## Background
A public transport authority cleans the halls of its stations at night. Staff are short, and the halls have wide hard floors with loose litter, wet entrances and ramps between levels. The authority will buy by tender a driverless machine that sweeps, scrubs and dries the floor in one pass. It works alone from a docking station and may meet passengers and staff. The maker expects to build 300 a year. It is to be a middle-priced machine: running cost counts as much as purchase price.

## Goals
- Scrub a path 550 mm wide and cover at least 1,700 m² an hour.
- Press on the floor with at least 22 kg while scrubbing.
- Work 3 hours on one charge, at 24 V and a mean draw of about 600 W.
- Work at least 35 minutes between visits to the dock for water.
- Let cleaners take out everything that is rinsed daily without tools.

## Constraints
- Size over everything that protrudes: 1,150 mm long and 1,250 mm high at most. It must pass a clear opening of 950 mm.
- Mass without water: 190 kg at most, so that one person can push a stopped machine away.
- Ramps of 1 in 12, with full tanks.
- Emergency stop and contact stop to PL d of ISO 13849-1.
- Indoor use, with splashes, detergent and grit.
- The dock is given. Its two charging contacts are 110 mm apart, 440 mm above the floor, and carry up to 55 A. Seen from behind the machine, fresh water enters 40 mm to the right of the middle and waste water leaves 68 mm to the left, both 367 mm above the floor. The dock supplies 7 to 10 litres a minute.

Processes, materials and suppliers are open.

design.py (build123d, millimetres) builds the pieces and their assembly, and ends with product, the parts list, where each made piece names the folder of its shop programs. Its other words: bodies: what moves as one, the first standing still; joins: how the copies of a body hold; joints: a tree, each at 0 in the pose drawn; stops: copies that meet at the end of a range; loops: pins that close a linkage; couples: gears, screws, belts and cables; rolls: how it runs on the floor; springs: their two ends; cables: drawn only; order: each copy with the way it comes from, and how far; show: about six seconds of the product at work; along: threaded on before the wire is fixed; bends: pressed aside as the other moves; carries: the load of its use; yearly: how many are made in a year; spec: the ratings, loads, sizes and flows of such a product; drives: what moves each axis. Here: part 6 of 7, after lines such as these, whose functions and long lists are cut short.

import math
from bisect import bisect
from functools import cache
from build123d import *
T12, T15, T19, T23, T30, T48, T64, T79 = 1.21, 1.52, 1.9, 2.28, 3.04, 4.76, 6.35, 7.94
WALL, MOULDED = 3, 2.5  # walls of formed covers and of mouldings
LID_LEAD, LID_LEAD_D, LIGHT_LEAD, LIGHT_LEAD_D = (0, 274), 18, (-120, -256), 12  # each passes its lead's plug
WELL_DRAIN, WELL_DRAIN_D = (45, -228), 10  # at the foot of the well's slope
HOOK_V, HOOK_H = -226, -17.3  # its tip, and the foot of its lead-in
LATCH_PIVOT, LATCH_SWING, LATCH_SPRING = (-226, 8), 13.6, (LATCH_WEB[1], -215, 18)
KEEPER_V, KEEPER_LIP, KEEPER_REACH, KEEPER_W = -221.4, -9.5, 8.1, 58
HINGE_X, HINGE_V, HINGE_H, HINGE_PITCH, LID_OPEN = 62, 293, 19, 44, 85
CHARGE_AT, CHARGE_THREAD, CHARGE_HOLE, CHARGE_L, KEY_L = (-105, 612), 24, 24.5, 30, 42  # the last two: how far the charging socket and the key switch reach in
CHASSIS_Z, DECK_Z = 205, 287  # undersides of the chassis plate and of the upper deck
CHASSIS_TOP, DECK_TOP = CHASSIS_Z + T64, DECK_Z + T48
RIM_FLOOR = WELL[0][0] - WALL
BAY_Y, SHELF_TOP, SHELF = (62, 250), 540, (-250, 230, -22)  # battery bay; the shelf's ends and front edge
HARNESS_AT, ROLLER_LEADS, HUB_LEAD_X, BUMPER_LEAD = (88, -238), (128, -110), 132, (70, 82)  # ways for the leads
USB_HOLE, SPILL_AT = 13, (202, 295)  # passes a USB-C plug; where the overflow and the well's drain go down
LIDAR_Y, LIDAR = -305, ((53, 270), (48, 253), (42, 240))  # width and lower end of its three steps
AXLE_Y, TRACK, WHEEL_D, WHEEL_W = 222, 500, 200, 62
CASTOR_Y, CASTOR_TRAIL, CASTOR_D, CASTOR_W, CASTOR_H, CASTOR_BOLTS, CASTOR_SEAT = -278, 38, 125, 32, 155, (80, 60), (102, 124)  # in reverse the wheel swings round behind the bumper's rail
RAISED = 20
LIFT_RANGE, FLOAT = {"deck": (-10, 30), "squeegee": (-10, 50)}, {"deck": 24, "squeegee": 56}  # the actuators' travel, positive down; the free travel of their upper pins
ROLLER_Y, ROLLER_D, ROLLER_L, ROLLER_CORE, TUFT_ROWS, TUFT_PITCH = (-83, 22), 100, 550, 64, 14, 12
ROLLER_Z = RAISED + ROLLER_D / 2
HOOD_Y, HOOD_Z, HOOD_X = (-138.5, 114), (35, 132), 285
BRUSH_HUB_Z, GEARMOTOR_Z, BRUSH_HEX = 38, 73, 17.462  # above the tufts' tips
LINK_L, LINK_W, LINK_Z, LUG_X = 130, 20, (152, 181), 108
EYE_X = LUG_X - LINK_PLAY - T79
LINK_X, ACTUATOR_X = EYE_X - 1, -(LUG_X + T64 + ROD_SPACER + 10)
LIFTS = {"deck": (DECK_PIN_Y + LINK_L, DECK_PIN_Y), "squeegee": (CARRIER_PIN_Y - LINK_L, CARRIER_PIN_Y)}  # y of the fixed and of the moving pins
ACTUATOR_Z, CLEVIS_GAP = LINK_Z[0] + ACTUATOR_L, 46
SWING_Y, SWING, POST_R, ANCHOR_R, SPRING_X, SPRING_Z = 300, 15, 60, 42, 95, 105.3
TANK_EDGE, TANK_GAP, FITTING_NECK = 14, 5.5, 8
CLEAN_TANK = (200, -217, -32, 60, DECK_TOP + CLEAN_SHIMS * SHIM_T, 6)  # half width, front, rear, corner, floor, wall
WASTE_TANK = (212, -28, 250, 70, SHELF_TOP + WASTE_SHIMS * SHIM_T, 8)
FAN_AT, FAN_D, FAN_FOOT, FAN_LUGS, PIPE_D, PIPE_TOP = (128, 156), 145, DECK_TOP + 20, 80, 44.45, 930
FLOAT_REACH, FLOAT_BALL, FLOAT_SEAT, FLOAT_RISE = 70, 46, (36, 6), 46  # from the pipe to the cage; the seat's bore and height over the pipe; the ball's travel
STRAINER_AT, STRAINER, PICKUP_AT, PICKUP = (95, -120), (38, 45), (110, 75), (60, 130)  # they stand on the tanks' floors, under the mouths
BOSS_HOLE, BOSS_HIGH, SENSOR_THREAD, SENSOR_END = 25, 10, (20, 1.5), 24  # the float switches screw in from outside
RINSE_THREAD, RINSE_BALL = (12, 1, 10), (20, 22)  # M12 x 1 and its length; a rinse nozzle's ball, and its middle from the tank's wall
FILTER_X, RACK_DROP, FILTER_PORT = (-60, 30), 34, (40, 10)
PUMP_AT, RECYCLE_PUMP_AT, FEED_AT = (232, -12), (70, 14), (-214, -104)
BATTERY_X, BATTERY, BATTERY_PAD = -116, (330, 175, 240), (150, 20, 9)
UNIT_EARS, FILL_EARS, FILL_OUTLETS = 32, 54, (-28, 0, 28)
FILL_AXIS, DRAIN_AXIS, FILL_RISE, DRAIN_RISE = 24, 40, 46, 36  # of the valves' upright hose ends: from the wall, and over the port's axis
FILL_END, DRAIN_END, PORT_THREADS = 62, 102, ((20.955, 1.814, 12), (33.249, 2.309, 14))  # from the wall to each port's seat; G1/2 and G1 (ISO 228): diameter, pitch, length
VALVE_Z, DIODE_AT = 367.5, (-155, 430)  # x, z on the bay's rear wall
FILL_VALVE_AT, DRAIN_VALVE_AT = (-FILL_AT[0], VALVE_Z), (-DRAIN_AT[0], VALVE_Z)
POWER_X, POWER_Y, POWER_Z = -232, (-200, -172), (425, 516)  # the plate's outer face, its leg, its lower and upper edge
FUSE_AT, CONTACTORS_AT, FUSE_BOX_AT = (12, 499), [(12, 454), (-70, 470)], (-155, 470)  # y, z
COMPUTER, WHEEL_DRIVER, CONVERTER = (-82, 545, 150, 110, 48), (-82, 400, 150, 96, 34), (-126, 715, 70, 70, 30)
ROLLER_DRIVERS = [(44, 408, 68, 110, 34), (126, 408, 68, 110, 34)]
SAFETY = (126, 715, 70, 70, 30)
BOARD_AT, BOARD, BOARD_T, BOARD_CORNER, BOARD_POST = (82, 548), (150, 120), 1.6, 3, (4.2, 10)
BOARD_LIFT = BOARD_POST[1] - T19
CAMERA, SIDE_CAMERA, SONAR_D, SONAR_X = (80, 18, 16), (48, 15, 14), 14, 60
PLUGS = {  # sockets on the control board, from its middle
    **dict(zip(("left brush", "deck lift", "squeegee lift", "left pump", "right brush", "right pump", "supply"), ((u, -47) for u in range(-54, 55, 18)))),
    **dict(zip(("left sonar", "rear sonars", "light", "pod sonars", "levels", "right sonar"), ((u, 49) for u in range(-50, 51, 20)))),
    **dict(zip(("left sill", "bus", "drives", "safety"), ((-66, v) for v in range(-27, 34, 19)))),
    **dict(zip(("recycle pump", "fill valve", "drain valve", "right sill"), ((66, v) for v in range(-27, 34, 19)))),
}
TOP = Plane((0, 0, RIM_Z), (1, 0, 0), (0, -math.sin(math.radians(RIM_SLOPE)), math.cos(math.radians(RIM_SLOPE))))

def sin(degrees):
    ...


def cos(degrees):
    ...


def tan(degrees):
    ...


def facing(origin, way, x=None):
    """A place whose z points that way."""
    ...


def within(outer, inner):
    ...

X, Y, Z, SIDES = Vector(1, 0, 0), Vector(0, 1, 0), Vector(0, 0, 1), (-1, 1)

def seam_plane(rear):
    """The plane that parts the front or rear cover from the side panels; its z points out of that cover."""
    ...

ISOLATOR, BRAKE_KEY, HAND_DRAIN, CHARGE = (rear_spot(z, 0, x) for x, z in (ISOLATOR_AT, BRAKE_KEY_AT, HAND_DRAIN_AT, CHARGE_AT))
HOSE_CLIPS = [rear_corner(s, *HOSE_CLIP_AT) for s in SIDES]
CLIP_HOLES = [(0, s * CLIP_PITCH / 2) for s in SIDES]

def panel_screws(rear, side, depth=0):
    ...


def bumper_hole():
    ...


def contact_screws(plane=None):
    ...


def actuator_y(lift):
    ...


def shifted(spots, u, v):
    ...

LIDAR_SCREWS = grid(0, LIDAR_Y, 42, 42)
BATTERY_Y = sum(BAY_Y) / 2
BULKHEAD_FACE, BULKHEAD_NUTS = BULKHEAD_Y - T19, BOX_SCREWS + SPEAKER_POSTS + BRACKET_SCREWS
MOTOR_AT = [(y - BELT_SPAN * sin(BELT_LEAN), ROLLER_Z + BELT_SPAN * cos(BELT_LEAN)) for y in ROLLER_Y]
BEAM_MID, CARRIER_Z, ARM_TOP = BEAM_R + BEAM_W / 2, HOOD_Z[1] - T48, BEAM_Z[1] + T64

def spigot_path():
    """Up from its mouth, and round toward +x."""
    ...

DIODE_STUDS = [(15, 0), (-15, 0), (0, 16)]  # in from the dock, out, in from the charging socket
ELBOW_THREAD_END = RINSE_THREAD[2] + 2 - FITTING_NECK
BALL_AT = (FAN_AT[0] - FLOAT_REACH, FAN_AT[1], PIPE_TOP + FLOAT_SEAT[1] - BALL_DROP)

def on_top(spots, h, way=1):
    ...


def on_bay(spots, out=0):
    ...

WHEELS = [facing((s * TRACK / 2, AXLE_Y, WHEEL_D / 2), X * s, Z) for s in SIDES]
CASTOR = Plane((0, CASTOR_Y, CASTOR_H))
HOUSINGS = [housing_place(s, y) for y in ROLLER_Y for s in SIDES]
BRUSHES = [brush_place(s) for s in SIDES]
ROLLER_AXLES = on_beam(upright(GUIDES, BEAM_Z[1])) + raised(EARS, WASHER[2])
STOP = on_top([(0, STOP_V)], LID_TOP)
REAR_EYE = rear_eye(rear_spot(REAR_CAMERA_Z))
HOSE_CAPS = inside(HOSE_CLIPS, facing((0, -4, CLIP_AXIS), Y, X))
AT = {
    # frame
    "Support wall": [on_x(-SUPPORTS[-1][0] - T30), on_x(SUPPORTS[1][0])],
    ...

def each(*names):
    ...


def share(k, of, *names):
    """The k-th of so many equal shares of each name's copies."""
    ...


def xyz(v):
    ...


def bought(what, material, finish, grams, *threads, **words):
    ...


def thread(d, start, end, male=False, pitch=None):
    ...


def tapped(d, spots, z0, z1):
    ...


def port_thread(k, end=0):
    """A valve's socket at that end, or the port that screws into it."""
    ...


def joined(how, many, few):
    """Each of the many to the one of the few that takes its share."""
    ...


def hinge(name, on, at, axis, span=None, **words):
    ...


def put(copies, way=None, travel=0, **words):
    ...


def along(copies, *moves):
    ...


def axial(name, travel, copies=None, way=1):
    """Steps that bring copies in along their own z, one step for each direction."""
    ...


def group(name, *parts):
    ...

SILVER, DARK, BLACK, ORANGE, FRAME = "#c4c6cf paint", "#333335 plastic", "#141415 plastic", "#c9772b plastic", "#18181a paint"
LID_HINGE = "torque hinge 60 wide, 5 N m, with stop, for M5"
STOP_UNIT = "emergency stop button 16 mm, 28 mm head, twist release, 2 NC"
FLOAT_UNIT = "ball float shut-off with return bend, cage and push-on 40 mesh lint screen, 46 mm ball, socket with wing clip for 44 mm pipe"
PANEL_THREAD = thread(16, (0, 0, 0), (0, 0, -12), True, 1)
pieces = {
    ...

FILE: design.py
    "Computer": bought("fanless robot computer 12 V 40 W, with CAN, Ethernet, USB, radio and inertial sensor", "aluminium", FRAME, 1100),
    "Wheel driver": bought("two-channel brushless servo driver 24 V, 2 x 15 A, 30 A peak, CAN, with brake outputs, a brake release input, and a two-channel PL d input for safe stop and safe direction", "aluminium", "aluminium", 520),
    "Roller driver": bought("brushless driver 24 V 25 A, 50 A peak, CAN", "aluminium", "aluminium", 300),
    "Converter": bought("DC converter 24 V to 12 V, 10 A", "aluminium", "aluminium", 260),
    "Safety controller": bought("configurable safety controller 24 V 3 W, PL d, with 24 V inputs, for a two-channel stop chain and an 8.2 kohm edge, with two pairs of outputs, monitored reset and contactor feedback", "aluminium", "yellow paint", 220),
    "Speaker": bought("boxed speaker 4 ohm 5 W", "ABS", BLACK, 110),
    "Speaker membrane": bought("water-repellent acoustic membrane 110 x 42, polyester, self-adhesive", "PET", BLACK, 2, flexible=True),
    "Grille": bought("louvred vent grille for a 200 x 96 opening, IP54, with filter mat", "ABS", BLACK, 105),
    "Lidar": bought("2D lidar 25 m, 12 V 3 W, Ethernet", "aluminium and PC", BLACK, 170, *tapped(3, shifted(LIDAR_SCREWS, 0, -LIDAR_Y), 0, -8)),
    "Scanner": bought("2D lidar 12 m, 5 V 1 W, serial", "PC", BLACK, 47, *tapped(3, [(s * 14, s * 12) for s in SIDES], 0, 8)),
    **dict.fromkeys(("Camera", "Rear camera"), bought("stereo depth camera 80 mm, USB, 5 V 2.5 W", "aluminium and glass", "#1b1b1d plastic", 55, *tapped(3, [(s * CAMERA[0] / 4, 0) for s in SIDES], -CAMERA[2], 7 - CAMERA[2]))),
    "Side camera": bought("depth camera 48 mm, USB, 5 V 2 W", "aluminium and glass", "#1b1b1d plastic", 25, *tapped(3, [(s * SIDE_CAMERA[0] / 4, 0) for s in SIDES], -SIDE_CAMERA[2], 7 - SIDE_CAMERA[2])),
    **dict.fromkeys(("Sonar", "Rear sonar"), bought("sealed ultrasonic range sensor 14 mm, 5 V", "aluminium", "grey paint", 5)),
    "Side sensor": bought("time-of-flight range sensor 30 x 15 x 14, 5 V", "PC", BLACK, 8),
    "Screen": bought("10.1 inch touchscreen 12 V 6 W, with adhesive gasket", "glass and aluminium", BLACK, 850),
    "Stop button": bought(STOP_UNIT, "PA6", "#d9a21b plastic", 18, PANEL_THREAD),
    "Stop head": bought(STOP_UNIT, "PA6", "#c0392b plastic", 7),
    "Stop ring": bought("yellow legend ring 87 x 42, self-adhesive", "PC", "#ece98a plastic", 4),
    "Start button": bought("panel push button 16 mm, 1 NO, IP67", "stainless steel", "blackened steel", 14, PANEL_THREAD),
    "LED tape": bought("sealed LED tape 24 V 4 W, blue, 5 x 1.5, with its resistors", "silicone and copper", "white plastic", 6),
    "Microphone": bought("sealed microphone, 9.7 across, with leads", "aluminium", BLACK, 0.7),
    "Hinge foot": bought(LID_HINGE, "zinc", FRAME, 110),
    "Hinge leaf": bought(LID_HINGE, "zinc", FRAME, 80),

    "Fan": bought("brushless bypass vacuum fan 24 V 450 W, 11 kPa, with its driver", "aluminium and steel", "zinc steel", 2300),
    "Fan cuff": bought("bellows coupling for 44 mm pipe, 74 long, EPDM, with a stainless worm-drive hose clip at each end", "rubber EPDM", "black rubber", 85, flexible=True),
    "Buffer": bought("rubber buffer mount 18 x 20 M5, stud 6 mm and tapped hole", "rubber and steel", "black rubber", 12, thread(5, (0, 0, 0), (0, 0, -6), True), thread(5, (0, 0, 20), (0, 0, 13))),
    "Pump": bought("diaphragm metering pump 24 V 12 W, 400 ml/min, with anti-siphon valve", "PP and steel", BLACK, 420),
    "Fill valve": bought("twin solenoid valve 24 V 2 x 8 W, G1/2 inlet and three outlets with 16 mm hose barbs, normally shut", "PA6", BLACK, 330, port_thread(0, FILL_END)),
    "Drain valve": bought("motor ball valve 24 V 5 W, 31 mm hose elbow and G1 socket, spring return", "PA6", BLACK, 380, port_thread(1, DRAIN_END)),
    "Strainer": bought("weighted foot strainer 38 x 45, 50 mesh, with two 8 mm tube ends", "PP and stainless steel", "#3b6fb0 plastic", 60),
    "Pickup": bought("weighted foot strainer 60 x 130, 50 mesh, with a stand and an 8 mm tube end", "PP and stainless steel", "#3b6fb0 plastic", 190),
    "Tube union": bought("weld-in union for 8 mm tube", "HDPE", BLACK, 5),
    "Small elbow": bought("weld-in hose elbow 16 mm, tapped M12 x 1", "HDPE", BLACK, 9, thread(RINSE_THREAD[0], (0, 0, -FITTING_NECK), (0, 0, ELBOW_THREAD_END), pitch=RINSE_THREAD[1])),
    "Rinse nozzle": bought("tank rinse nozzle M12 x 1, 20 mm spray ball, 4.3 l/min at 0.5 bar", "acetal", "white plastic", 6, thread(RINSE_THREAD[0], (0, 0, 0), (0, 0, -RINSE_THREAD[2]), True, RINSE_THREAD[1])),
    "Large elbow": bought("weld-in hose elbow 25 mm", "HDPE", BLACK, 24),
    "Drain elbow": bought("weld-in tank outlet elbow 25 mm, long", "HDPE", BLACK, 22),
    "Floor elbow": bought("weld-in tank outlet elbow 31 mm", "HDPE", BLACK, 22),
    "Drain tee": bought("tee with a 31 mm weld socket, and 31 and 25 mm hose ends", "HDPE", BLACK, 26),
    "Fill port": bought("funnel inlet 33 mm on a G1/2 riser", "PP", BLACK, 36, port_thread(0)),
    "Drain port": bought("pipe nipple G1, 48 long, with hexagon", "PP", BLACK, 22, port_thread(1)),
    "Well drain": bought("angled through-wall drain with a 13 mm hose tail", "ABS", BLACK, 2),
    "Hose clip": bought("spring clip for 31 mm hose, with two M4 inserts", "PA6", BLACK, 12, *tapped(4, CLIP_HOLES, 0, 6.5)),
    "Hose cap": bought("hose cuff 31 mm with a screw cap and its gasket", "PP", BLACK, 22),
    "Sensor boss": bought("weld-in threaded boss M20 x 1.5", "HDPE", BLACK, 8, thread(SENSOR_THREAD[0], (0, 0, BOSS_HIGH), (0, 0, -FITTING_NECK), pitch=SENSOR_THREAD[1])),
    "Level sensor": bought("side float switch M20 x 1.5 with gasket, fitted from outside, 24 V reed contact", "PP", "white plastic", 18, thread(SENSOR_THREAD[0], (0, 0, BOSS_HIGH), (0, 0, -2), True, SENSOR_THREAD[1])),
    "Float valve": bought(FLOAT_UNIT, "HDPE", "white plastic", 85),
    "Float screen": bought(FLOAT_UNIT, "PP and stainless steel", "stainless steel", 25),
    "Float ball": bought(FLOAT_UNIT, "hollow PP", "white plastic", 14),
    "Cartridge": bought("water filter 52 x 210 in a housing with two 8 mm ports", "PP", "white plastic", 190),  # a sediment and a carbon element, in series
}

SIDE_NAMES, ROLLER_NAMES = ("left", "right"), ("front", "rear")
ROLLER_PARTS = ("Roller", "Drive shaft", "Idler shaft", "Inner ring", "Bearing spacer", "Circlip", "Pulley", "Pulley pin")
BRUSH_PARTS = ("Gearmotor shaft", "Brush hub", "Hub screw", "Side brush", "Brush screw")
ROLLER_BODIES = ("left guide roller", "right guide roller", "left floor wheel", "right floor wheel")


def link_set(k, which):
    """Of a lift's links: the welded lower pair with its bushes (0), or the left (1) or right (2) upper link."""
    return share(k, 2, "Link", "Link bush", "Tie tube") if which == 0 else share(2 * k + which - 1, 4, "Turnbuckle")


def link_pins(k, moving):
    return share(2 * k + moving, 4, "Link pin")


def link_clips(k, moving):
    return share(2 * k + moving, 4, "Link clip", "Eye clip")


def lift_end(k):
    return share(k, 2, "Lift lug", "Rod spacer", "Rod screw") + link_pins(k, 1) + link_clips(k, 1)


bodies = {
    "frame": ["Chassis plate-1"],
    **{f"{side} wheel": share(k, 2, "Hub rotor", "Hub tyre") for k, side in enumerate(SIDE_NAMES)},
    "castor fork": ["Castor fork-1"], "castor wheel": ["Castor wheel-1"],
    **{f"{lift} {name}": link_set(k, which) for k, lift in enumerate(LIFTS) for which, name in enumerate(("lower links", "left link", "right link"))},
    **{f"{lift} {name}": share(k, 2, *names) for k, lift in enumerate(LIFTS) for name, *names in (("actuator", "Actuator", "Actuator pin", "E-clip"), ("lift", "Actuator rod"))},
    "deck": lift_end(0) + each("Hood", "Flap", "Flap strip", "Flap screw", "Hood seat", "Drive plate", "Door bar", "Door", "Door knob", "Door dowel", "Bearing housing", "Housing screw", "Outer ring", "Shaft seal", "Belt", "Roller motor", "Motor screw",
                               "Belt guard", "Guard standoff", "Guard nut", "Guard screw", "Tray rail", "Tray", "Spray bar", "Barb", "Spray clip", "Spray clip screw", "Brush arm", "Gearmotor", "Gearmotor screw"),
    **{f"{name} roller": share(k, 2, *ROLLER_PARTS) for k, name in enumerate(ROLLER_NAMES)},
    **{f"{name} roller motor": share(k, 2, "Roller rotor", "Pinion", "Pinion screw") for k, name in enumerate(ROLLER_NAMES)},
    **{f"{side} brush": share(k, 2, *BRUSH_PARTS) for k, side in enumerate(SIDE_NAMES)},
    "squeegee": lift_end(1) + each("Carrier", "Swing boss", "Swing bush", "Spring post", "Post nut"),
    "swing": each("Swing arm", "Swing screw", "Swing nut", "Stop post", "Spring anchor", "Arm nut", "Beam", "Beam knob", "Front blade", "Middle blade", "Rear blade", "Front band", "Rear band", "Band screw", "End seal", "Spigot", "Roller screw", "Wheel washer"),
    **{name: [copy] for name, copy in zip(ROLLER_BODIES, each("Guide roller", "Floor wheel"))},
    "lid": each("Lid skin", "Lid liner", "Clean tank gasket", "Waste tank gasket", "Hinge leaf", "Leaf screw", "Hinge bracket", "Strap plate", "Strap screw", "Button plate",
                "Latch housing", "Latch pin", "Latch clip", "Stop button", "Stop ring", "Start button", "Panel nut", "Microphone", "Hatch", "Hatch gasket", "Hatch screw") + share(2, 3, "Lead grommet"),
    "latch": ["Latch-1"], "stop": ["Stop head-1"], "float ball": ["Float ball-1"], "isolator": ["Isolator knob-1"],
}

UNDER_CHASSIS = each("Hanger", "Castor seat", "Left scanner shelf", "Right scanner shelf", "Bumper post", "Chassis seat", "Pivot plate", "Cover bracket", "Fender post", "Short fender post", "Nose bracket")
ON_DECK = each("Rear bay wall", "Bulkhead", "Power plate", "Front bay wall", "Front upright", "Rear upright", "Clevis lug", "Tall clevis lug") + share(0, 2, "Tank stop")
SUPPORT_PAIR, BAY_WALLS = each("Left support", "Right support"), each("Front bay wall", "Rear bay wall")
CLEAN_FITTINGS = [*each("Tube union")[:3], *each("Sensor boss")[::2], *share(0, 2, "Small elbow"), "Drain elbow-1"]
WASTE_FITTINGS = [*share(1, 2, "Small elbow"), *each("Large elbow", "Floor elbow"), "Tube union-4", "Sensor boss-2"]
STACKS = [["Upper deck-1", *each("Clean tank shim", "Clean tank", "Strainer")], ["Shelf-1", *each("Waste tank shim", "Waste tank", "Pickup")]]

joins = [
    *joined("weld", UNDER_CHASSIS + SUPPORT_PAIR + each("Support wall"), ["Chassis plate-1"]),
    *joined("weld", ON_DECK + SUPPORT_PAIR + each("Support wall"), ["Upper deck-1"]),
    *joined("weld", each("Support wall"), SUPPORT_PAIR),
    *joined("weld", each("Axle nut", "Castor nut"), each("Hanger", "Castor seat")),
    *joined("weld", each("Gusset"), each("Hanger")), *joined("weld", each("Gusset"), ["Chassis plate-1"]),
    *joined("weld", each("Bumper post", "Bumper rail"), ["Bumper plate-1"]), ["Drip roof-1", "Bulkhead-1", "weld"],
    *joined("weld", BAY_WALLS + share(1, 2, "Tank stop"), ["Shelf-1"]), ["Power plate-1", "Front bay wall-1", "weld"],
    *joined("weld", each("Pad"), each("Front upright", "Rear upright")),
    *joined("weld", each("Link"), each("Tie tube")),
    *joined("weld", each("Rod spacer"), each("Lift lug")[::2]),
    *joined("weld", each("Drive plate", "Door bar", "Tray rail", "Hood seat", "Brush arm") + share(0, 2, "Lift lug"), ["Hood-1"]),
    *joined("weld", each("Door dowel"), ["Door bar-1"]),
    ["Stop post-1", "Swing arm-1", "weld"],
    *joined("weld", ["Swing boss-1", *share(1, 2, "Lift lug")], ["Carrier-1"]),
    *joined("weld", each("Spigot"), ["Beam-1"]),
    *joined("weld", CLEAN_FITTINGS + each("Tank stay"), ["Clean tank-1"]),
    *joined("weld", WASTE_FITTINGS + each("Waste tank stay", "Standpipe"), ["Waste tank-1"]), ["Drain tee-1", "Floor elbow-1", "weld"],
    *joined("press", each("Bulkhead nut", "Board standoff"), ["Bulkhead-1"]), *joined("press", each("Bay nut"), ["Rear bay wall-1"]), *joined("press", each("Top plate nut"), ["Top plate-1"]),
    *joined("press", each("Link bush"), each("Link")),
    *joined("press", each("Swing bush"), ["Swing boss-1"]),
    *joined("press", each("Outer ring"), each("Bearing housing")),
    *joined("press", each("Shaft seal"), each("Bearing housing")),
    *joined("press", each("Inner ring"), [f"{name} shaft-{k}" for k in (1, 2) for name in ("Idler", "Drive")]),
    *joined("press", each("Pulley pin"), each("Drive shaft")),
    ["Middle blade-1", "Beam-1", "press"], ["Float screen-1", "Float valve-1", "press"], *joined("press", each("Barb"), ["Spray bar-1"]),
    *joined("glue", each("End seal"), ["Beam-1"]),
    *joined("glue", each("Battery pad"), [*BAY_WALLS, "Shelf-1"]),
    *joined("glue", each("Clean tank collar", "Waste tank collar"), ["Top plate-1"]),
    *joined("glue", each("Contact") + each("Port gasket")[:2], ["Dock panel-1"]), ["Port gasket-3", "Rear cover-1", "glue"],
    *joined("glue", each("Silencer pad"), BAY_WALLS),
    *joined("glue", ["Pod face-1", *share(0, 2, "Sonar")], ["Pod-1"]),
    *joined("glue", share(1, 2, "Sonar"), each("Left bezel", "Right bezel")),
    *joined("glue", each("Left bezel", "Right bezel"), each("Left panel", "Right panel")),
    *joined("glue", each("Side sensor"), each("Sill")),
    *joined("glue", each("Front lap strip", "Visor", "Speaker membrane"), ["Front shell-1"]),
    *joined("glue", each("Rear lap strip", "Screen", "Dock panel", "Handle plate", "Rear camera bracket", "Rear sonar", "Rear pane", "Grille"), ["Rear cover-1"]),

    *joined("clamp", each("Hose cap"), each("Hose clip")), *joined("clamp", each("Spray clip"), ["Spray bar-1"]),
    *joined("clamp", each("Fan cuff", "Float valve"), ["Standpipe-1"]), ["Fan cuff-1", "Fan-1", "clamp"],
    *joined("glue", each("Bumper", "Nose block"), ["Nose-1"]),
    ["Light strip-1", "Top rim-1", "glue"], ["LED tape-1", "Light strip-1", "glue"], ["Well drain-1", "Top rim-1", "glue"],
    ["Top rim-1", "Top plate-1", "glue"],  # a bead of sealant round both necks and all screws keeps a spill in the well
    *joined("glue", each("Lid skin", "Clean tank gasket", "Waste tank gasket", "Hatch gasket", "Hinge bracket", "Strap plate", "Latch housing"), ["Lid liner-1"]),
    *joined("glue", each("Stop ring", "Microphone", "Button plate"), ["Lid skin-1"]),
    *joined("snap", each("Deck grommet", "Feed grommet", "Upper harness grommet", "Upper duct grommet", "Upper spill grommet"), ["Upper deck-1"]),
    *joined("snap", each("Chassis grommet", "Motor lead grommet", "Lower harness grommet", "Lower duct grommet", "Lower spill grommet"), ["Chassis plate-1"]), ["Floor grommet-1", "Waist floor-1", "snap"],
    *joined("snap", each("Plate grommet"), ["Top plate-1"]), *joined("snap", each("Lead grommet"), each("Top plate", "Top rim", "Lid liner")),
    ["Battery-1", "Upper deck-1", "rests"], *([upper, lower, "rests"] for pile in STACKS for lower, upper in zip(pile, pile[1:])),  # stops, pads and collars also hold them down and in place
    ["Tray-1", "Tray rail-1", "rests"], ["Basket-1", "Waste tank-1", "rests"], ["Filter rack-1", "Clean tank-1", "rests"],
    *joined("rests", each("Cartridge"), ["Filter rack-1"]),
]


def lift_joints(lift):
    """The rod drives a parallelogram: the lower links carry the load, and the upper ones keep it level. On the floor, the actuator floats in its slots."""
    (fixed, moving), (low, high), x = LIFTS[lift], LINK_Z, EYE_X + T79 / 2
    top = (ACTUATOR_X, actuator_y(lift), ACTUATOR_Z)
    return [{"name": f"{lift} float", "type": "turn-slide", "on": "frame", "moves": f"{lift} actuator", "at": xyz(top), "axis": [0, 0, 1], "about": [1, 0, 0], "range": {"slide": [0, FLOAT[lift]]}, "holds_by": "load",
             "after": {f"{lift} lift": max(RAISED, FLOAT[lift] + LIFT_RANGE[lift][0])}},
            {"name": f"{lift} lift", "type": "slide", "on": f"{lift} actuator", "moves": f"{lift} lift", "at": xyz(Vector(top) - Z * 100), "axis": [0, 0, -1], "range": list(LIFT_RANGE[lift]), "after": {f"{lift} float.slide": 0}},
            hinge(f"{lift} lower links", "frame", (0, fixed, low), X), hinge(lift, f"{lift} lower links", (0, moving, low), X),
            *(hinge(f"{lift} {side} link", "frame", (s * x, fixed, high), X) for s, side in zip(SIDES, SIDE_NAMES))]


def lift_loops(lift):
    pins = [(f"{lift} {side} link", (s * (EYE_X + T79 / 2), LIFTS[lift][1], LINK_Z[1])) for s, side in zip(SIDES, SIDE_NAMES)] + [(f"{lift} lift", (ACTUATOR_X, actuator_y(lift), LINK_Z[0]))]
    return [{"between": [body, lift], "at": xyz(at), "axis": [1, 0, 0]} for body, at in pins]


def lifts_at(end):
    """Both actuators fully in (0) or out (1); what they run past the floor, their pins rise in the slots."""
    return {f"{lift} {name}": to for lift in LIFTS for name, to in (("lift", LIFT_RANGE[lift][end]), ("float.slide", max(0, LIFT_RANGE[lift][end] - RAISED)))}


def in_top(x, v, h):
    return TOP.from_local_coords((x, v, h))


joints = [
    *(hinge(f"{side} wheel", "frame", p.origin, X) for side, p in zip(SIDE_NAMES, WHEELS)),
    hinge("castor fork", "frame", CASTOR.origin - Z * 12, Z),
    hinge("castor wheel", "castor fork", (0, CASTOR_Y + CASTOR_TRAIL, CASTOR_D / 2), X),
    *lift_joints("deck"), *lift_joints("squeegee"),
    *(hinge(f"{name} roller", "deck", (0, y, ROLLER_Z), X) for name, y in zip(ROLLER_NAMES, ROLLER_Y)),
    *(hinge(f"{name} roller motor", "deck", (HOOD_X, *at), X) for name, at in zip(ROLLER_NAMES, MOTOR_AT)),
    *(hinge(f"{side} brush", "deck", p.offset(GEARMOTOR_Z).origin, p.z_dir) for side, p in zip(SIDE_NAMES, BRUSHES)),
    hinge("swing", "squeegee", (0, SWING_Y, ARM_TOP + 20), Z, (-SWING, SWING)),
    *(hinge(name, "swing", p.offset(8).origin, p.z_dir) for name, p in zip(ROLLER_BODIES, ROLLER_AXLES)),
    hinge("lid", "frame", in_top(0, HINGE_V, HINGE_H), -X, (0, LID_OPEN), after={"latch": LATCH_SWING}, holds_by=["Hinge foot-1", "Hinge leaf-1"]),
    hinge("latch", "lid", in_top(0, *LATCH_PIVOT), -X, (0, LATCH_SWING)),
    hinge("isolator", "frame", ISOLATOR.origin, ISOLATOR.z_dir, holds_by=["Isolator-1", "Isolator knob-1"]),
    {"name": "float ball", "type": "slide", "on": "frame", "moves": "float ball", "at": xyz(BALL_AT), "axis": [0, 0, 1], "range": [0, FLOAT_RISE], "holds_by": "load"},
    {"name": "stop", "type": "slide", "on": "lid", "moves": "stop", "at": xyz(STOP[0].origin), "axis": xyz(-TOP.z_dir), "range": [0, 3], "holds_by": ["Stop button-1", "Stop head-1"]},
]

drives = [
    *({"joint": f"{side} wheel", "by": share(k, 2, "Hub stator", "Hub rotor"), "rated": 20, "peak": 45, "speed": 573, "brake": True} for k, side in enumerate(SIDE_NAMES)),
    *({"joint": f"{lift} lift", "by": share(k, 2, "Actuator", "Actuator rod"), "rated": 750, "peak": 900, "speed": 10, "brake": True} for k, lift in enumerate(LIFTS)),  # no brake, but a self-locking screw
    *({"joint": f"{name} roller", "by": share(k, 2, "Roller motor", "Roller rotor"), "rated": 3.3, "peak": 6.6, "speed": 5400} for k, name in enumerate(ROLLER_NAMES)),
    *({"joint": f"{side} brush", "by": share(k, 2, "Gearmotor", "Gearmotor shaft"), "rated": 1.5, "peak": 3, "speed": 660} for k, side in enumerate(SIDE_NAMES)),
]


def spindle(k):
    """A bearing housing with its bearings, seal, shaft and circlip. The spacer leads the press's force past the balls."""
    way, (outer, inner) = HOUSINGS[k].z_dir, (share(k, 4, name) for name in ("Outer ring", "Inner ring"))
    return group(f"spindle {k + 1}", put(share(k, 4, "Bearing housing")), put([outer[0], inner[0]], -way, 15), put(share(k, 4, "Bearing spacer"), way, 35), put([outer[1], inner[1]], way, 20), put(share(k, 4, "Shaft seal"), way, 12),
                 put(share(k // 2, 2, ("Idler shaft", "Drive shaft")[k % 2]), way, 70), put(share(k, 4, "Circlip"), -way, 35))


def pin_steps(k, moving):
    return [put(link_pins(k, moving), -X, 470), put(link_clips(k, moving), Y, 15)]


def link_steps(k):
    """The lower links are welded and bushed on the bench; all are hung on the pivot plates before the wheels are in the way."""
    left, right = share(k, 2, "Link")
    return [group(f"links {k + 1}", put(share(k, 2, "Tie tube")), put([left], -X, 20), put([right], X, 20), *axial("Link bush", 12, link_set(k, 0))),
            put(share(k, 2, "Turnbuckle"), -Z, 120), put([f"@links {k + 1}"], -Z, 120), *pin_steps(k, 0)]


def actuator_steps(k):
    return [*pin_steps(k, 1), along(share(k, 2, "Actuator", "Actuator rod"), Z * 170, Y * 100 * SIDES[k], Z * 600),
            put(share(k, 2, "Actuator pin"), X, 70), put(share(k, 2, "E-clip"), -Z, 12), put(share(k, 2, "Rod screw"), -X, 240)]


def side_steps(k):
    way, name = X * SIDES[k], SIDE_NAMES[k].title()
    cups = share(k, 4, "Screw cup") + share(k + 2, 4, "Screw cup")
    return [group(f"{name} bezel", put([f"{name} bezel-1"]), *axial("Side camera", 40, share(k, 2, "Side camera")), *axial("Camera screw", 50, share(k + 2, 4, "Camera screw")), *axial("Sonar", 40, share(k + 2, 4, "Sonar"))),
            group(f"{name} panel", put([f"{name} panel-1"]), put([f"@{name} bezel"], way, 80)), put([f"@{name} panel"], way, 200),
            *axial("Screw cup", 20, cups), *axial("Panel screw", 25, [c.replace("Screw cup", "Panel screw") for c in cups])]


def fitting_steps(fittings):
    """What is welded into a tank's side walls, and the float switches in their bosses."""
    switches = [copy.replace("Sensor boss", "Level sensor") for copy in fittings]
    return [*(step for name in ("Tube union", "Small elbow", "Sensor boss") for step in axial(name, 30, fittings)), *axial("Level sensor", 80, switches)]


FRONT_WAY, REAR_WAY, UP = seam_plane(0).z_dir, seam_plane(1).z_dir, TOP.z_dir
order = [
    *(group(f"seat {k + 1}", put([seat]), put(each("Axle nut", "Castor nut")[4 * k:4 * k + 4], Z, 120), *([put(share(k, 2, "Gusset"), Z, 120)] if k < 2 else [])) for k, seat in enumerate(UNDER_CHASSIS[:3])),
    group("bay wall", put(["Rear bay wall-1"]), *axial("Bay nut", 10)), group("bulkhead", put(["Bulkhead-1"]), *axial("Bulkhead nut", 10), *axial("Board standoff", 15, way=-1), put(["Drip roof-1"], Z, 40)),
    put(["Chassis plate-1"]), put(["@seat 1", "@seat 2", "@seat 3", *UNDER_CHASSIS[3:]], -Z, 120), put(["Bumper plate-1"], -Z, 40), put(["Bumper rail-1"], -Z, 40), put(SUPPORT_PAIR, Z, 90), put(each("Support wall"), Z, 90), put(["Upper deck-1"], Z, 40),
    put(["@bay wall", "@bulkhead", *ON_DECK[3:]], Z, 60), put(["Power plate-1"], -X, 120), put(["Shelf-1"], Z, 40), put(share(1, 2, "Tank stop"), Z, 40), put(each("Pad"), UP, 20),
    *(step for name in ("Chassis", "Motor lead", "Feed", "Upper harness", "Lower harness", "Lower duct", "Upper spill", "Lower spill") for step in axial(f"{name} grommet", 15)),
    put(each("Castor plate", "Castor fork", "Castor wheel"), -Z, 160), *axial("Castor bolt", 30),
    put(each("Scanner"), -Y, 90), *axial("Scanner screw", 15),
    *link_steps(0), *link_steps(1),

    *map(spindle, range(4)),
    group("door", put(["Door-1"]), put(["@spindle 1", "@spindle 3"], X, 20), *axial("Housing screw", 15, share(0, 2, "Housing screw"))),
    group("spray bar", put(["Spray bar-1"]), *(put([clip], X * s, 70) for s, clip in zip(SIDES, each("Spray clip"))), *axial("Barb", 20)),
    group("deck", put(["Hood-1"]), put(["Drive plate-1"], X, 20), put(["Tray rail-1"], -Z, 30), put(share(0, 2, "Lift lug") + each("Door bar", "Hood seat"), Z, 30), put(each("Brush arm"), -Y, 30), *axial("Door dowel", 15),
          put(["Rod spacer-1"], -X, 15), put(["Flap-1"], -Y, 30), put(["Flap strip-1"], -Y, 30), *axial("Flap screw", 15),
          put(["@spray bar"], -Y, 30), *axial("Spray clip screw", 15),
          along(["@spindle 2", "@spindle 4"], -X * 40, -Z * 90), *axial("Housing screw", 15, share(1, 2, "Housing screw")),
          *(along(share(k, 2, "Roller motor", "Roller rotor"), -X * 35, Z * 70) for k in (0, 1)), *axial("Motor screw", 20),
          *axial("Pulley", 30), *axial("Pulley pin", 30), *axial("Pinion", 30), *axial("Pinion screw", 15), put(each("Belt"), in_place="wound"),
          *axial("Guard standoff", 20), along(each("Guard nut")[:2], -X * 12, Z * 80), along(each("Guard nut")[2:], -X * 12, -Z * 40), put(["Belt guard-1"], X, 40), *axial("Guard screw", 15),
          put(["Load spring-1"], Z, 30),
          *(put(share(k, 2, "Gearmotor", "Gearmotor shaft"), BRUSHES[k].z_dir, 30) for k in (0, 1)), *axial("Gearmotor screw", 15),
          *axial("Brush hub", 25, way=-1), *axial("Hub screw", 15), *axial("Side brush", 25, way=-1), *axial("Brush screw", 20)),
    put(["@deck"], -Z, 220), *actuator_steps(0), put(each("Roller"), -X, 580), put(["@door"], -X, 70), *axial("Door knob", 15), along(["Tray-1"], Z * 3, -X * 620),

    group("beam", put(["Beam-1"]), *axial("Spigot", 60), put(["Middle blade-1"], -Z, 20), put(["Front blade-1"], -Y, 20), put(["Rear blade-1"], Y, 20), put(["Front band-1"], -Y, 20), put(["Rear band-1"], Y, 20),
          *axial("Band screw", 20), *axial("End seal", 20), *axial("Guide roller", 25), *axial("Roller screw", 35, share(0, 2, "Roller screw"))),
    group("swing arm", put(["Swing arm-1"]), put(["Stop post-1", "Spring anchor-1"], Z, 20), *axial("Wheel washer", 15), *axial("Floor wheel", 25), *axial("Roller screw", 35, share(1, 2, "Roller screw")), *axial("Arm nut", 15)),
    group("carrier", put(["Carrier-1"]), put(share(1, 2, "Lift lug"), Z, 30), put(["Rod spacer-2"], -X, 15), put(["Swing boss-1"], -Z, 20), *axial("Swing bush", 25), *axial("Spring post", 20), *axial("Post nut", 15),
          put(["@swing arm"], -Z, 60), put(["Swing screw-1"], Z, 100), put(["Swing nut-1"], -Z, 25), *(along([copy], -Y * 13, X * s * 140) for s, copy in zip(SIDES, each("Centring spring")))),
    put(["@carrier"], -Z, 200), *actuator_steps(1), along(["@beam"], -Z * 2, Y * 160), *axial("Beam knob", 30),
    *(put(share(k, 2, "Hub stator", "Hub rotor", "Hub tyre", "Hub bearing", "Hub brake"), -Z, 210) for k in (0, 1)),
    put(each("Axle cap"), -Z, 40), *axial("Axle bolt", 55),

    group("nose", put(["Nose-1"]), put(each("Nose block"), Y, 30), put(["Bumper-1"], -Y, 120)), put(["@nose"], -Y, 140), *axial("Block screw", 25), *axial("Nose screw", 15),
    group("floor", put(["Waist floor-1"]), *axial("Floor grommet", 15)), *axial("Floor standoff", 30), along(["@floor"], Z * 20, -Y * 460),
    *axial("Floor screw", 20), put(["Duct-1"], X, 110), *axial("Duct screw", 20), *axial("Upper duct grommet", 15), put(["Lidar-1"], -Y, 130), *axial("Lidar screw", 15),
    put(["Battery stop-2"], Z, 20), *axial("Battery screw", 15, share(1, 2, "Battery screw")), put(each("Silencer pad"), X, 140), *axial("Buffer", 20), group("fan", put(["Fan-1"]), put(["Fan cuff-1"], Z, 30)), put(["@fan"], X, 220), *axial("Fan screw", 20),
    put(each("Battery pad"), -X, 260), put(["Battery-1"], -X, 400), put(["Battery stop-1"], -X, 40), *axial("Battery screw", 15, share(0, 2, "Battery screw")),
    put(each("Fuse", "Contactor", "Fuse box"), -X, 20), put(each("Fill valve", "Drain valve", "Charge diode"), Y, 20), *axial("Unit screw", 110), put(each("Fill port", "Drain port"), Y, 40),
    *(along(share(k, 3, name), Z * 15, way) for name in ("Pump", "Pump screw") for k, way in enumerate((-X * 130, X * 130, -Y * 110))),
    *(group(f"sill {k + 1}", put(share(k, 2, "Sill")), put(share(k, 2, "Side sensor"), -Y, 25)) for k in (0, 1)), *(along([f"@sill {k + 1}"], -Z * 3, X * SIDES[k] * 60) for k in (0, 1)), *axial("Sill screw", 20), *axial("Deck grommet", 15),
    put(each("Computer", "Wheel driver", "Converter", "Safety controller", "Roller driver", "Speaker"), -Y, 30), *axial("Box screw", 15), *axial("Speaker screw", 15), put(["Control board-1"], -Y, 20), *axial("Board screw", 15),
    group("pod", put(["Pod-1"]), *axial("Sonar", 25, share(0, 2, "Sonar")), put(["Pod face-1"], -Y, 15)),
    group("cameras", put(["Camera bracket-1"]), *axial("Camera", 30), *axial("Camera screw", 15, share(0, 2, "Camera screw")), put(["@pod"], -Y, 70), *axial("Pod screw", 20)),
    put(["@cameras"], -Y, 40), *axial("Bracket screw", 15),
    group("clean tank", put(["Clean tank-1"]), *axial("Tank stay", 200), *fitting_steps(CLEAN_FITTINGS), put(["Drain elbow-1"], -Z, 20)),
    *(put([shim], Z, 720) for shim in each("Clean tank shim")), put(["@clean tank"], Z, 760), put(["Strainer-1"], Z, 720),
    group("waste tank", put(["Waste tank-1"]), *axial("Waste tank stay", 290), *fitting_steps(WASTE_FITTINGS), *axial("Large elbow", 80),
          put(["Floor elbow-1"], -Z, 20), put(["Drain tee-1"], Y, 20), put(["Standpipe-1"], -Z, 420),
          *(along([nozzle], -X * s * 12, -Y * 25, -X * s * 50, Z * 150) for s, nozzle in zip(SIDES, each("Rinse nozzle"))), along(each("Float valve", "Float screen", "Float ball"), Z * 22, Vector(-20, -40), Z * 200)),
    *(put([shim], Z, 520) for shim in each("Waste tank shim")), put(["@waste tank"], Z, 560), put(["Pickup-1"], Z, 500),
    group("top plate", put(["Top plate-1"]), *axial("Top plate nut", 10), put(each("Clean tank collar", "Waste tank collar"), -UP, 20)), put(["@top plate"], UP, 40),
    *(along([screw], -UP * 18, -TOP.y_dir * 52 - X * s * 30, -TOP.y_dir * 150) for s, screw in zip(SIDES, each("Top plate screw"))),
    *(along([screw], -UP * 18, -Z * 20, Vector(s * 32, -39), X * s * 100) for s, screw in zip(SIDES, share(1, 2, "Top plate screw"))), *axial("Plate grommet", 15), put(["Lead grommet-1"], UP, 15),

    put(each("Hinge block"), UP, 20), group("light", put(["Light strip-1"]), put(["LED tape-1"], UP, 15)),
    group("rim", put(["Top rim-1"]), put(["@light"], -TOP.y_dir, 90), put(["Well drain-1"], -UP, 20), put(["Lead grommet-2"], UP, 15)), put(["@rim"], UP, 50), put(["Keeper-1"], UP, 40), *axial("Rim screw", 40),
    put(["Basket-1"], UP, 170), put(["Filter rack-1"], UP, 70), *axial("Cartridge", 280),
    group("latch", put(["Latch housing-1"]), put(["Latch spring-1"], -TOP.y_dir, 40), put(["Latch-1"], -TOP.y_dir, 50), put(["Latch pin-1"], X, 110), put(["Latch clip-1"], -TOP.y_dir, 45)),
    group("lid skin", put(["Lid skin-1"]), put(["Button plate-1"], -UP, 40), put(each("Stop button", "Stop head"), UP, 40), put(each("Stop ring", "Start button", "Microphone"), UP, 30), *axial("Panel nut", 35)),
    group("lid", put(["Lid liner-1"]), put(each("Hinge bracket", "Strap plate"), UP, 70), *axial("Strap screw", 20), put(["@latch"], -UP, 70), put(["Lead grommet-3"], UP, 15), put(["@lid skin"], UP, 50),
          put(each("Clean tank gasket", "Waste tank gasket", "Hatch gasket"), -UP, 15), put(["Hatch-1"], -UP, 15), *axial("Hatch screw", 20),
          *(put(share(k, 2, "Hinge foot", "Hinge leaf"), -UP, 50) for k in (0, 1)), *axial("Leaf screw", 20)),
    along(["@lid"], TOP.y_dir * (KEEPER_V - KEEPER_REACH - HOOK_V - 0.3), UP * 80), *axial("Foot screw", 50),

    # The covers go on last, so each comes off again with the rim and the lid in place
    group("front shell", put(["Front shell-1"]), put(["Visor-1"], FRONT_WAY, 40), put(["Speaker membrane-1"], -FRONT_WAY, 30), *(put(share(k, 2, "Front lap strip"), -panel_screws(0, SIDES[k])[0].z_dir, 20) for k in (0, 1))), put(["@front shell"], Vector(0, -cos(2), -sin(2)), 200),
    group("dock panel", put(["Dock panel-1"]), *axial("Contact", 15), *axial("Contact lock nut", 25), *axial("Contact screw", 30), *axial("Contact bar", 25), *axial("Contact nut", 20), *axial("Port gasket", 20, each("Port gasket")[:2])),
    group("rear camera", put(["Rear camera bracket-1"]), put(["Rear camera-1"], REAR_EYE.z_dir, 30), *axial("Rear camera screw", 15)),
    *(group(f"hose clip {k + 1}", put(share(k, 2, "Hose clip")), put(share(k, 2, "Hose cap"), HOSE_CAPS[k].z_dir, 50)) for k in (0, 1)),
    group("rear cover", put(["Rear cover-1"]), put(["Screen-1", "@dock panel", *each("Handle", "Brake key", "Charge socket", "Rear sonar", "Rear pane", "Grille")], REAR_WAY, 60),
          put(["@rear camera", "Port gasket-3", *each("Handle plate", "Key nut", "Socket nut")], -REAR_WAY, 50), *(put([f"@hose clip {k + 1}"], HOSE_CLIPS[k].z_dir, 30) for k in (0, 1)), *axial("Hose clip screw", 15),
          put(each("Isolator", "Isolator knob"), -REAR_WAY, 40), *axial("Isolator screw", 15), *axial("Handle screw", 20), *(put(share(k, 2, "Rear lap strip"), -panel_screws(1, SIDES[k])[0].z_dir, 20) for k in (0, 1))),
    put(["@rear cover"], REAR_WAY, 150),
    *side_steps(0), *side_steps(1),
    put(["Left fender-1"], -X, 80), put(["Right fender-1"], X, 80), along(["Tail-1"], Y * 25, Z * 40, Y * 120), put(each("Left corner", "Right corner"), Y, 120), *axial("Cover screw", 15),
]


def lead(d, finish, *way):
    """A cable or hose round a line of corners. The corners after a body's name move with that body."""
    body, points = "frame", []
    for item in way:
        if isinstance(item, str):
            body = item
        else:
            points.append((body, Vector(item)))
    legs = [b[1] - a[1] for a, b in zip(points, points[1:])]
    cuts = [0, *(3.2 * d * tan(p.get_angle(q) / 2) for p, q in zip(legs, legs[1:])), 0]
    room = [min(1, 0.98 * leg.length / max(a + b, 1)) for leg, a, b in zip(legs, cuts, cuts[1:])]
    cuts = [cut * min(a, b) for cut, a, b in zip(cuts, [1, *room], [*room, 1])]
    through = [[points[k + end][0], xyz(points[k + end][1] - leg.normalized() * SIDES[end] * cuts[k + end]), xyz(leg.normalized())] for k, leg in enumerate(legs) for end in (0, 1)]
    return {"d": d, "finish": finish, "through": through}


def socket(box, u, drop=20):
    """Out of a unit's row of sockets, downward."""
    x, z, _, h, _ = box
    return [(x + u, BULKHEAD_FACE - 14, z - h / 2 + 7), (x + u, BULKHEAD_FACE - 14, z - h / 2 - drop)]


def plug(name, y):
    """Out of a socket on the control board, forward to y."""
    x, z = BOARD_AT[0] + PLUGS[name][0], BOARD_AT[1] + PLUGS[name][1]
    return [(x, BULKHEAD_FACE - BOARD_LIFT - BOARD_T, z), (x, y, z)]


def level(point, x=None, y=None, z=None):
    return tuple(old if new is None else new for old, new in zip(point, (x, y, z)))


def from_plug(name, y, z, x, *rest):
    """Forward, up or down to z, and across to x."""
    start = plug(name, y)
    return [*start, level(start[1], z=z), *([(x, y, z)] if abs(x - start[0][0]) > 20 else []), *rest]


def waist(x, y, z):
    """Down through a window of the upper deck."""
    return [(x, y, DECK_TOP + 22), (x, y, z)]


def fuse_box(way, up):
    """Out of the fuse box's front (-1) or rear (1) side."""
    y, z = FUSE_BOX_AT
    return [(POWER_X - 18, y + way * out, z + up) for out in (25, 55)]


def out_of(place, start, end):
    return [place.offset(start).origin, place.offset(end).origin]


def elbow(place, d, on, drop=None):
    return [place.from_local_coords((u, 0, drop or d / 2 + 11)) for u in (d + 14, d + 14 + on)]


def lid_lead(x):
    """Up through the top plate and the rim, and into the lid."""
    return [in_top(x, LID_LEAD[1], -110), in_top(x, LID_LEAD[1], 5), "lid", in_top(x, LID_LEAD[1], 54)]


def spill(side):
    """Down through the waist, to drip ahead of the squeegee."""
    return [(side * SPILL_AT[0], SPILL_AT[1], z) for z in (520, CHASSIS_Z - 15)]


RED, CABLE, TUBE, HOSE = "red rubber", "black rubber", "clear", "grey rubber"
POLE_X, POLE_Z, POLE_Y = BATTERY_X - BATTERY[0] / 2 - 6, DECK_TOP + BATTERY[2] - 45, (BATTERY_Y - 45, BATTERY_Y + 45)
FUSE_OUT, FUSE_IN = (Vector(POWER_X - 32, FUSE_AT[0] + s * 15, FUSE_AT[1]) for s in SIDES)
KEY_OUT, KEY_IN = (ISOLATOR.from_local_coords((0, s * 13, -WALL - 40)) for s in SIDES)
(FIRST_OUT, FIRST_IN), (SECOND_OUT, SECOND_IN) = ([Vector(POWER_X - 61, y + s * 13, z) for s in SIDES] for y, z in CONTACTORS_AT)
DIODE_IN, DIODE_OUT, SOCKET_IN = (on_bay([DIODE_AT], 34)[0].from_local_coords(p) for p in DIODE_STUDS)
STUDS = [p.offset(-13).origin for p in contact_screws()[1::2]]
FILL_Y, DRAIN_VALVE_Y, WAIST_Z, PORT_Z = BAY_Y[1] + T23 + FILL_AXIS, BAY_Y[1] + T23 + DRAIN_AXIS, 250, DECK_TOP + 70
FILL_TOPS = [(FILL_VALVE_AT[0] + x, FILL_Y, VALVE_Z + FILL_RISE) for x in FILL_OUTLETS]
RECYCLE_PORTS = [AT["Pump"][2].from_local_coords((s * 11, -33, 70)) for s in SIDES]
FILTER_PORTS = [p.from_local_coords((s * FILTER_PORT[0], 0, FILTER_PORT[1])) for p in AT["Cartridge"] for s in SIDES]
WELL_TAIL = on_top([WELL_DRAIN], RIM_FLOOR - 4)[0].origin, (-TOP.y_dir - UP).normalized()
SPOUTS = [(p.from_local_coords(spigot_path() @ 1), p.from_local_coords(spigot_path() @ 1 + (spigot_path() % 1) * 122)) for p in AT["Spigot"]]
STRAINER_TOPS = [Vector(STRAINER_AT[0], STRAINER_AT[1] - s * 9, sum(CLEAN_TANK[4:]) + STRAINER[1] + 12) for s in SIDES] + [Vector(*PICKUP_AT, sum(WASTE_TANK[4:]) + PICKUP[1] + 12)]
ACTUATOR_TOPS = [[(ACTUATOR_X, actuator_y(lift) + 44, ACTUATOR_Z + up) for up in (30, -12)] for lift in LIFTS]

# Supply rails
#   B+    battery 24 V 100 Ah, through the 100 A fuse and the isolator on the rear cover; 16 mm2. The dock charges it with 53 A through the diode and that fuse, so its contacts are dead.
#         A mains charger (20 A) on the rear socket feeds the diode's second input: it wakes a flat pack where the machine stands, and powers the brake release.
#         The pack's gauge counts its charge and reports over CAN. At 20 % the machine goes home; at 8 % it stops and sleeps, and keeps the rest for the brake release.
#   D+    B+ behind two contactors in series, 16 mm2 to the fuse box. From there a twin 4 mm2 lead and a 30 A fuse serve each roller driver (21 A, 42 A peak), the wheel driver
#         (2 x 13 A, 30 A peak) and the fan (19 A). Without D+ the wheel driver lets both spring brakes fall in.
#   RUN   D+ through the box and the control board's 10 A fuse: side brushes (2 x 1 A) and lift actuators (2 x 2 A) on bridges that limit their current, three pumps (0.5 A each)
#         and the fill, rinse and drain valves (0.3 A each). Each brush, pump and valve has a resettable fuse of its own.
#   C+    B+ through the box and the board's 2 A fuse: the light strip, and the 5 V 1 A rail for sonars and side sensors. A 3 A fuse in the box serves the safety controller.
#   12 V  converter, 10 A, fused in the box: the computer (3.5 A), and from it the screen, lidar, scanners, cameras, microphones and speaker.
#   Brake release: from the battery's side of the isolator through a 3 A fuse and the key switch to the wheel driver, so that a stopped or isolated machine can be pushed.
# Safety
#   The stop button's two contacts are two pulse-tested channels of the safety controller. Each also runs through an NC contact of the brake key, so with the key on nothing starts;
#   the key comes out only when it is off. Each output of the controller's first pair feeds one contactor's coil. It checks both mirror contacts, and closes again only on the start button.
#   The bumper's 8.2 kohm (pressed, free or cut) works the second pair, which resets by itself and goes to the wheel driver's safety input. The driver stops at once, and then allows
#   only reverse at 0.1 m/s until the bumper is free; it sets the brakes if a wheel does otherwise. So the machine backs off by itself, watched by the rear camera and sonars.
#   The board gives the controller a 24 V enable, which it can withdraw, and reads its state.
# Signals
#   Each hub motor's cable carries its phases, encoder and brake to the wheel driver; each roller motor's, its phases and Hall sensors to its own driver.
#   CAN runs from the computer through the control board to the three drivers and the fan, and on a second port to the battery. Float switches, sonars, side sensors and actuator counters go to the board's inputs.
#   Both leads of the lid have an inline plug under the top plate, and those of the covers one behind each cover.
# Cable lugs, plugs, ties, hose clips and the eyes of the check straps are not drawn
cables = [
    # power
    lead(8, RED, (POLE_X, POLE_Y[0] - 6, POLE_Z), (POLE_X, 62, POLE_Z + 5), FUSE_IN + Vector(-2, 3.5)),
    lead(8, RED, FUSE_OUT + Z * 4, level(FUSE_OUT, z=556), (-250, 225, 560), (-150, 300, 560), level(KEY_IN, x=-125), KEY_IN - X * 4),
    lead(8, RED, KEY_OUT - X * 4, level(KEY_OUT, x=-125), (-150, 298, 549), (-266, 212, 549), (-305, 140, 530), (-305, 80, FIRST_IN.Z), FIRST_IN + Y * 4),
    lead(8, RED, FIRST_OUT - Y * 4, SECOND_IN + Y * 4),
    lead(8, RED, SECOND_OUT - Y * 4, level(SECOND_OUT, y=FUSE_BOX_AT[0]), (POWER_X - 34, *FUSE_BOX_AT)),
    lead(6, RED, FIRST_IN - Z * 4, level(FIRST_IN, z=415), (FIRST_IN.X, -70, 415), *fuse_box(1, -36)[::-1]),
    lead(8, CABLE, (POLE_X, POLE_Y[1], POLE_Z - 6), (POLE_X, POLE_Y[1], 400), (POLE_X, -60, 395), (POWER_X - 18, -140, 395), (POWER_X - 18, -140, FUSE_BOX_AT[1] - 42)),
    *(lead(8, CABLE, *fuse_box(-1, up), (-200, -270, 420 + up), (-180, y, z), (box[0] + u, y, z), *socket(box, u, box[1] - box[3] / 2 - z)[::-1])
      for box, u, up, y, z in ((WHEEL_DRIVER, -36, -34, -294, 322), (ROLLER_DRIVERS[0], 4, -22, -294, 312), (ROLLER_DRIVERS[1], 4, -10, -294, 303))),
    lead(7, CABLE, (POWER_X - 18, -165, FUSE_BOX_AT[1] - 42), (POWER_X - 18, -165, 385), (-272, -60, 385), (-265, 15, 400), (226, 15, 400), (245, FAN_AT[1], 350), (FAN_AT[0] + 50, FAN_AT[1], 350)),
    lead(6, CABLE, *fuse_box(-1, 14), (-175, -300, 478), (100, -300, 470), *plug("supply", -300)[::-1]),
    lead(6, CABLE, *fuse_box(-1, 30), (-210, -272, 560), (-210, -280, 655), *socket(CONVERTER, -20, 25)[::-1]),
    lead(4, CABLE, *fuse_box(-1, 38), (-200, -280, 570), (-170, -286, 606), (100, -286, 606), *socket(SAFETY, -26, 30)[::-1]),
    lead(4, RED, KEY_IN + X * 4, (-30, KEY_IN.Y, KEY_IN.Z), (0, 310, 540), *out_of(BRAKE_KEY, -KEY_L - 16, -KEY_L)),
    lead(4, CABLE, BRAKE_KEY.from_local_coords((0, -8, -22)), (0, 350, 500), (-20, 322, 500), (-20, 305, 575), (-225, 255, 575), (-236, -190, 560), (-185, -282, 490), (-168, -282, 340), *socket(WHEEL_DRIVER, -58, 22)[::-1]),
    lead(4, CABLE, BRAKE_KEY.from_local_coords((0, 8, -34)), (0, 338, 562), (60, 305, 582), (130, 275, 598), (190, 255, 598), (221, 205, 598), (221, -235, 598), (200, -262, 636), (SAFETY[0] + 18, -262, 636), *socket(SAFETY, 18, 22)[::-1]),
    lead(5, CABLE, *socket(CONVERTER, 0, 40), (-126, -285, 625), (-126, -285, 468), *socket(COMPUTER, -44, 22)[::-1]),
    lead(8, RED, STUDS[0] + Z * 3, level(STUDS[0], z=482), (DIODE_IN.X, 345, 482), level(DIODE_IN, z=482), DIODE_IN + Z * 4),
    lead(8, RED, DIODE_OUT + Z * 4, level(DIODE_OUT, z=590), level(KEY_IN, z=590), KEY_IN + Z * 4),
    lead(8, CABLE, STUDS[1] - X * 3, level(STUDS[1], x=-118), (-118, 268, POLE_Z), (POLE_X, 268, POLE_Z), (POLE_X, POLE_Y[1] + 6, POLE_Z)),
    lead(5, RED, CHARGE.from_local_coords((4, 0, -CHARGE_L)), CHARGE.from_local_coords((4, 0, -CHARGE_L - 22)), (SOCKET_IN.X, 318, 520), level(SOCKET_IN, z=490), SOCKET_IN + Z * 4),
    lead(5, CABLE, CHARGE.from_local_coords((9, 0, 5 - CHARGE_L)), (-140, 344, 606), (-140, 360, 500), level(STUDS[1], z=480), STUDS[1] + Z * 3),
    # motors
    *(lead(9, CABLE, *socket(WHEEL_DRIVER, u, 30), *across, (s * 74, HARNESS_AT[1], WAIST_Z), (s * 78, 110, WAIST_Z), (s * HUB_LEAD_X, AXLE_Y, WAIST_Z), (s * HUB_LEAD_X, AXLE_Y, WHEEL_D / 2), (s * (TRACK / 2 - 5), AXLE_Y, WHEEL_D / 2))
      for s, u, across in ((-1, 8, []), (1, 22, [(-30, -280, 305), (40, -280, 335), (74, HARNESS_AT[1], 335)]))),

    *(lead(8, CABLE, *socket(box, u, 25), (x, HARNESS_AT[1], 298), (x, HARNESS_AT[1], WAIST_Z - 8), (ROLLER_LEADS[0], y, WAIST_Z - 8), (ROLLER_LEADS[0], y, 185), "deck", *loop, (HOOD_X - 128, *at))
      for box, u, x, y, at, loop in ((ROLLER_DRIVERS[0], 24, 84, -116, MOTOR_AT[0], [(70, -172, 168), (52, *MOTOR_AT[0])]), (ROLLER_DRIVERS[1], -24, 93, -104, MOTOR_AT[1], [(95, -70, 150), (128, -40, 150), (128, *MOTOR_AT[1])]))),
    *(lead(4, CABLE, *from_plug(f"{side} brush", -280, 335, s * 101, *waist(s * 101, -241, 190)), (s * 180, -250, 165), "deck", (s * 200, -290, 185), *out_of(within(p, facing((0, 0, GEARMOTOR_Z + 85), -X * s)), 35, 17.5))
      for s, side, p in zip(SIDES, SIDE_NAMES, BRUSHES)),
    # each actuator's lead comes down to it from above, clear of the upper deck, in a bow that takes up its float
    lead(5, CABLE, *from_plug("deck lift", -286, 445, -212), (-212, -10, 445), (-165, 39, 455), (ACTUATOR_X, 39, 425), "deck actuator", *ACTUATOR_TOPS[0]),
    lead(5, CABLE, *from_plug("squeegee lift", -298, 456, -165), (-244, -190, 572), (-236, 235, 566), (-150, 300, 578), (-150, 335, 500), (ACTUATOR_X, 347, 420), "squeegee actuator", *ACTUATOR_TOPS[1]),
    *(lead(4, CABLE, *from_plug(f"{side} pump", -292, 350, s * 190), (s * 272, -170, 350), (s * 272, PUMP_AT[1] + 25, 319), (s * (PUMP_AT[0] + 21), PUMP_AT[1] + 25, DECK_TOP + 27)) for s, side in zip(SIDES, SIDE_NAMES)),
    *(lead(4, CABLE, *socket(SAFETY, u, 20), (SAFETY[0] + u, y, 630), (-175, y, 630), (-250, -200, 550), (POWER_X - 26, on, 540), (POWER_X - 26, on, z), (POWER_X - 26, at - 25, z))
      for u, y, on, (at, z) in zip((-16, -8), (-276, -282), (-29, -108), CONTACTORS_AT)),
    lead(4, CABLE, *plug("recycle pump", -262), (232, -262, 521), (232, -45, 500), (190, 45, 440), (45, 45, 420), (45, RECYCLE_PUMP_AT[1], 380), (45, RECYCLE_PUMP_AT[1], DECK_TOP + 48)),
    lead(4, CABLE, *plug("fill valve", -262), (240, -262, 548), (236, 250, 552), (150, 300, 555), (30, 314, 555), (FILL_VALVE_AT[0] + 31, 318, 470), (FILL_VALVE_AT[0] + 31, 318, VALVE_Z + 20)),
    lead(4, CABLE, *plug("drain valve", -262), (240, -262, 558), (236, 250, 560), (150, 300, 563), (115, 334, 520), (115, 334, VALVE_Z + 42), (DRAIN_VALVE_AT[0] + 20, 334, VALVE_Z + 42)),
    # signals
    lead(4, CABLE, (POLE_X - 2, BATTERY_Y, POLE_Z), (POLE_X - 16, BATTERY_Y, POLE_Z), (POLE_X - 16, 180, 575), (-256, -60, 592), (-240, -215, 592), (-190, -296, 520), (-140, -296, 458), (COMPUTER[0] - 20, -262, 458), *socket(COMPUTER, -20, 18)[::-1]),
    lead(4, CABLE, *socket(SAFETY, 6, 36), (126, -292, 622), (-8, -298, 600), (-8, -298, 328), (WHEEL_DRIVER[0] + 36, -262, 328), *socket(WHEEL_DRIVER, 36, 12)[::-1]),
    lead(4, CABLE, *plug("bus", -280), (-16, -284, 500), (-16, -275, 468), *socket(COMPUTER, 66, 22)[::-1]),
    lead(4, CABLE, *plug("drives", -290), (2, -270, 500), (2, -270, 336), *socket(WHEEL_DRIVER, 64, 16)[::-1]),
    lead(4, CABLE, *socket(WHEEL_DRIVER, 50, 28), *socket(ROLLER_DRIVERS[0], -22, 29)[::-1]),
    lead(4, CABLE, *socket(ROLLER_DRIVERS[0], 14, 14), (85, -256, 339), *socket(ROLLER_DRIVERS[1], -12, 14)[::-1]),
    lead(4, CABLE, *socket(ROLLER_DRIVERS[1], 24, 18), (150, -275, 335), (224, -262, 405), (224, 15, 410), (236, FAN_AT[1], 368), (FAN_AT[0] + 50, FAN_AT[1], 368)),
    lead(5, CABLE, *socket(SAFETY, 0, 26), (SAFETY[0], -270, 645), (16, -270, 610), *plug("safety", -270)[::-1]),
    lead(4, CABLE, *socket(SAFETY, 24), (150, -298, 620), (150, -298, 330), *waist(100, -234, 180), (135, -250, 130), (135, -250, 86), (120, -345, 86), (BUMPER_LEAD[0], -370, BUMPER_LEAD[1]), bumper_hole().origin),
    lead(5, CABLE, *socket(COMPUTER, 54), (-28, LIDAR_Y, 470), (0, LIDAR_Y, 400), (0, LIDAR_Y, DECK_Z)),
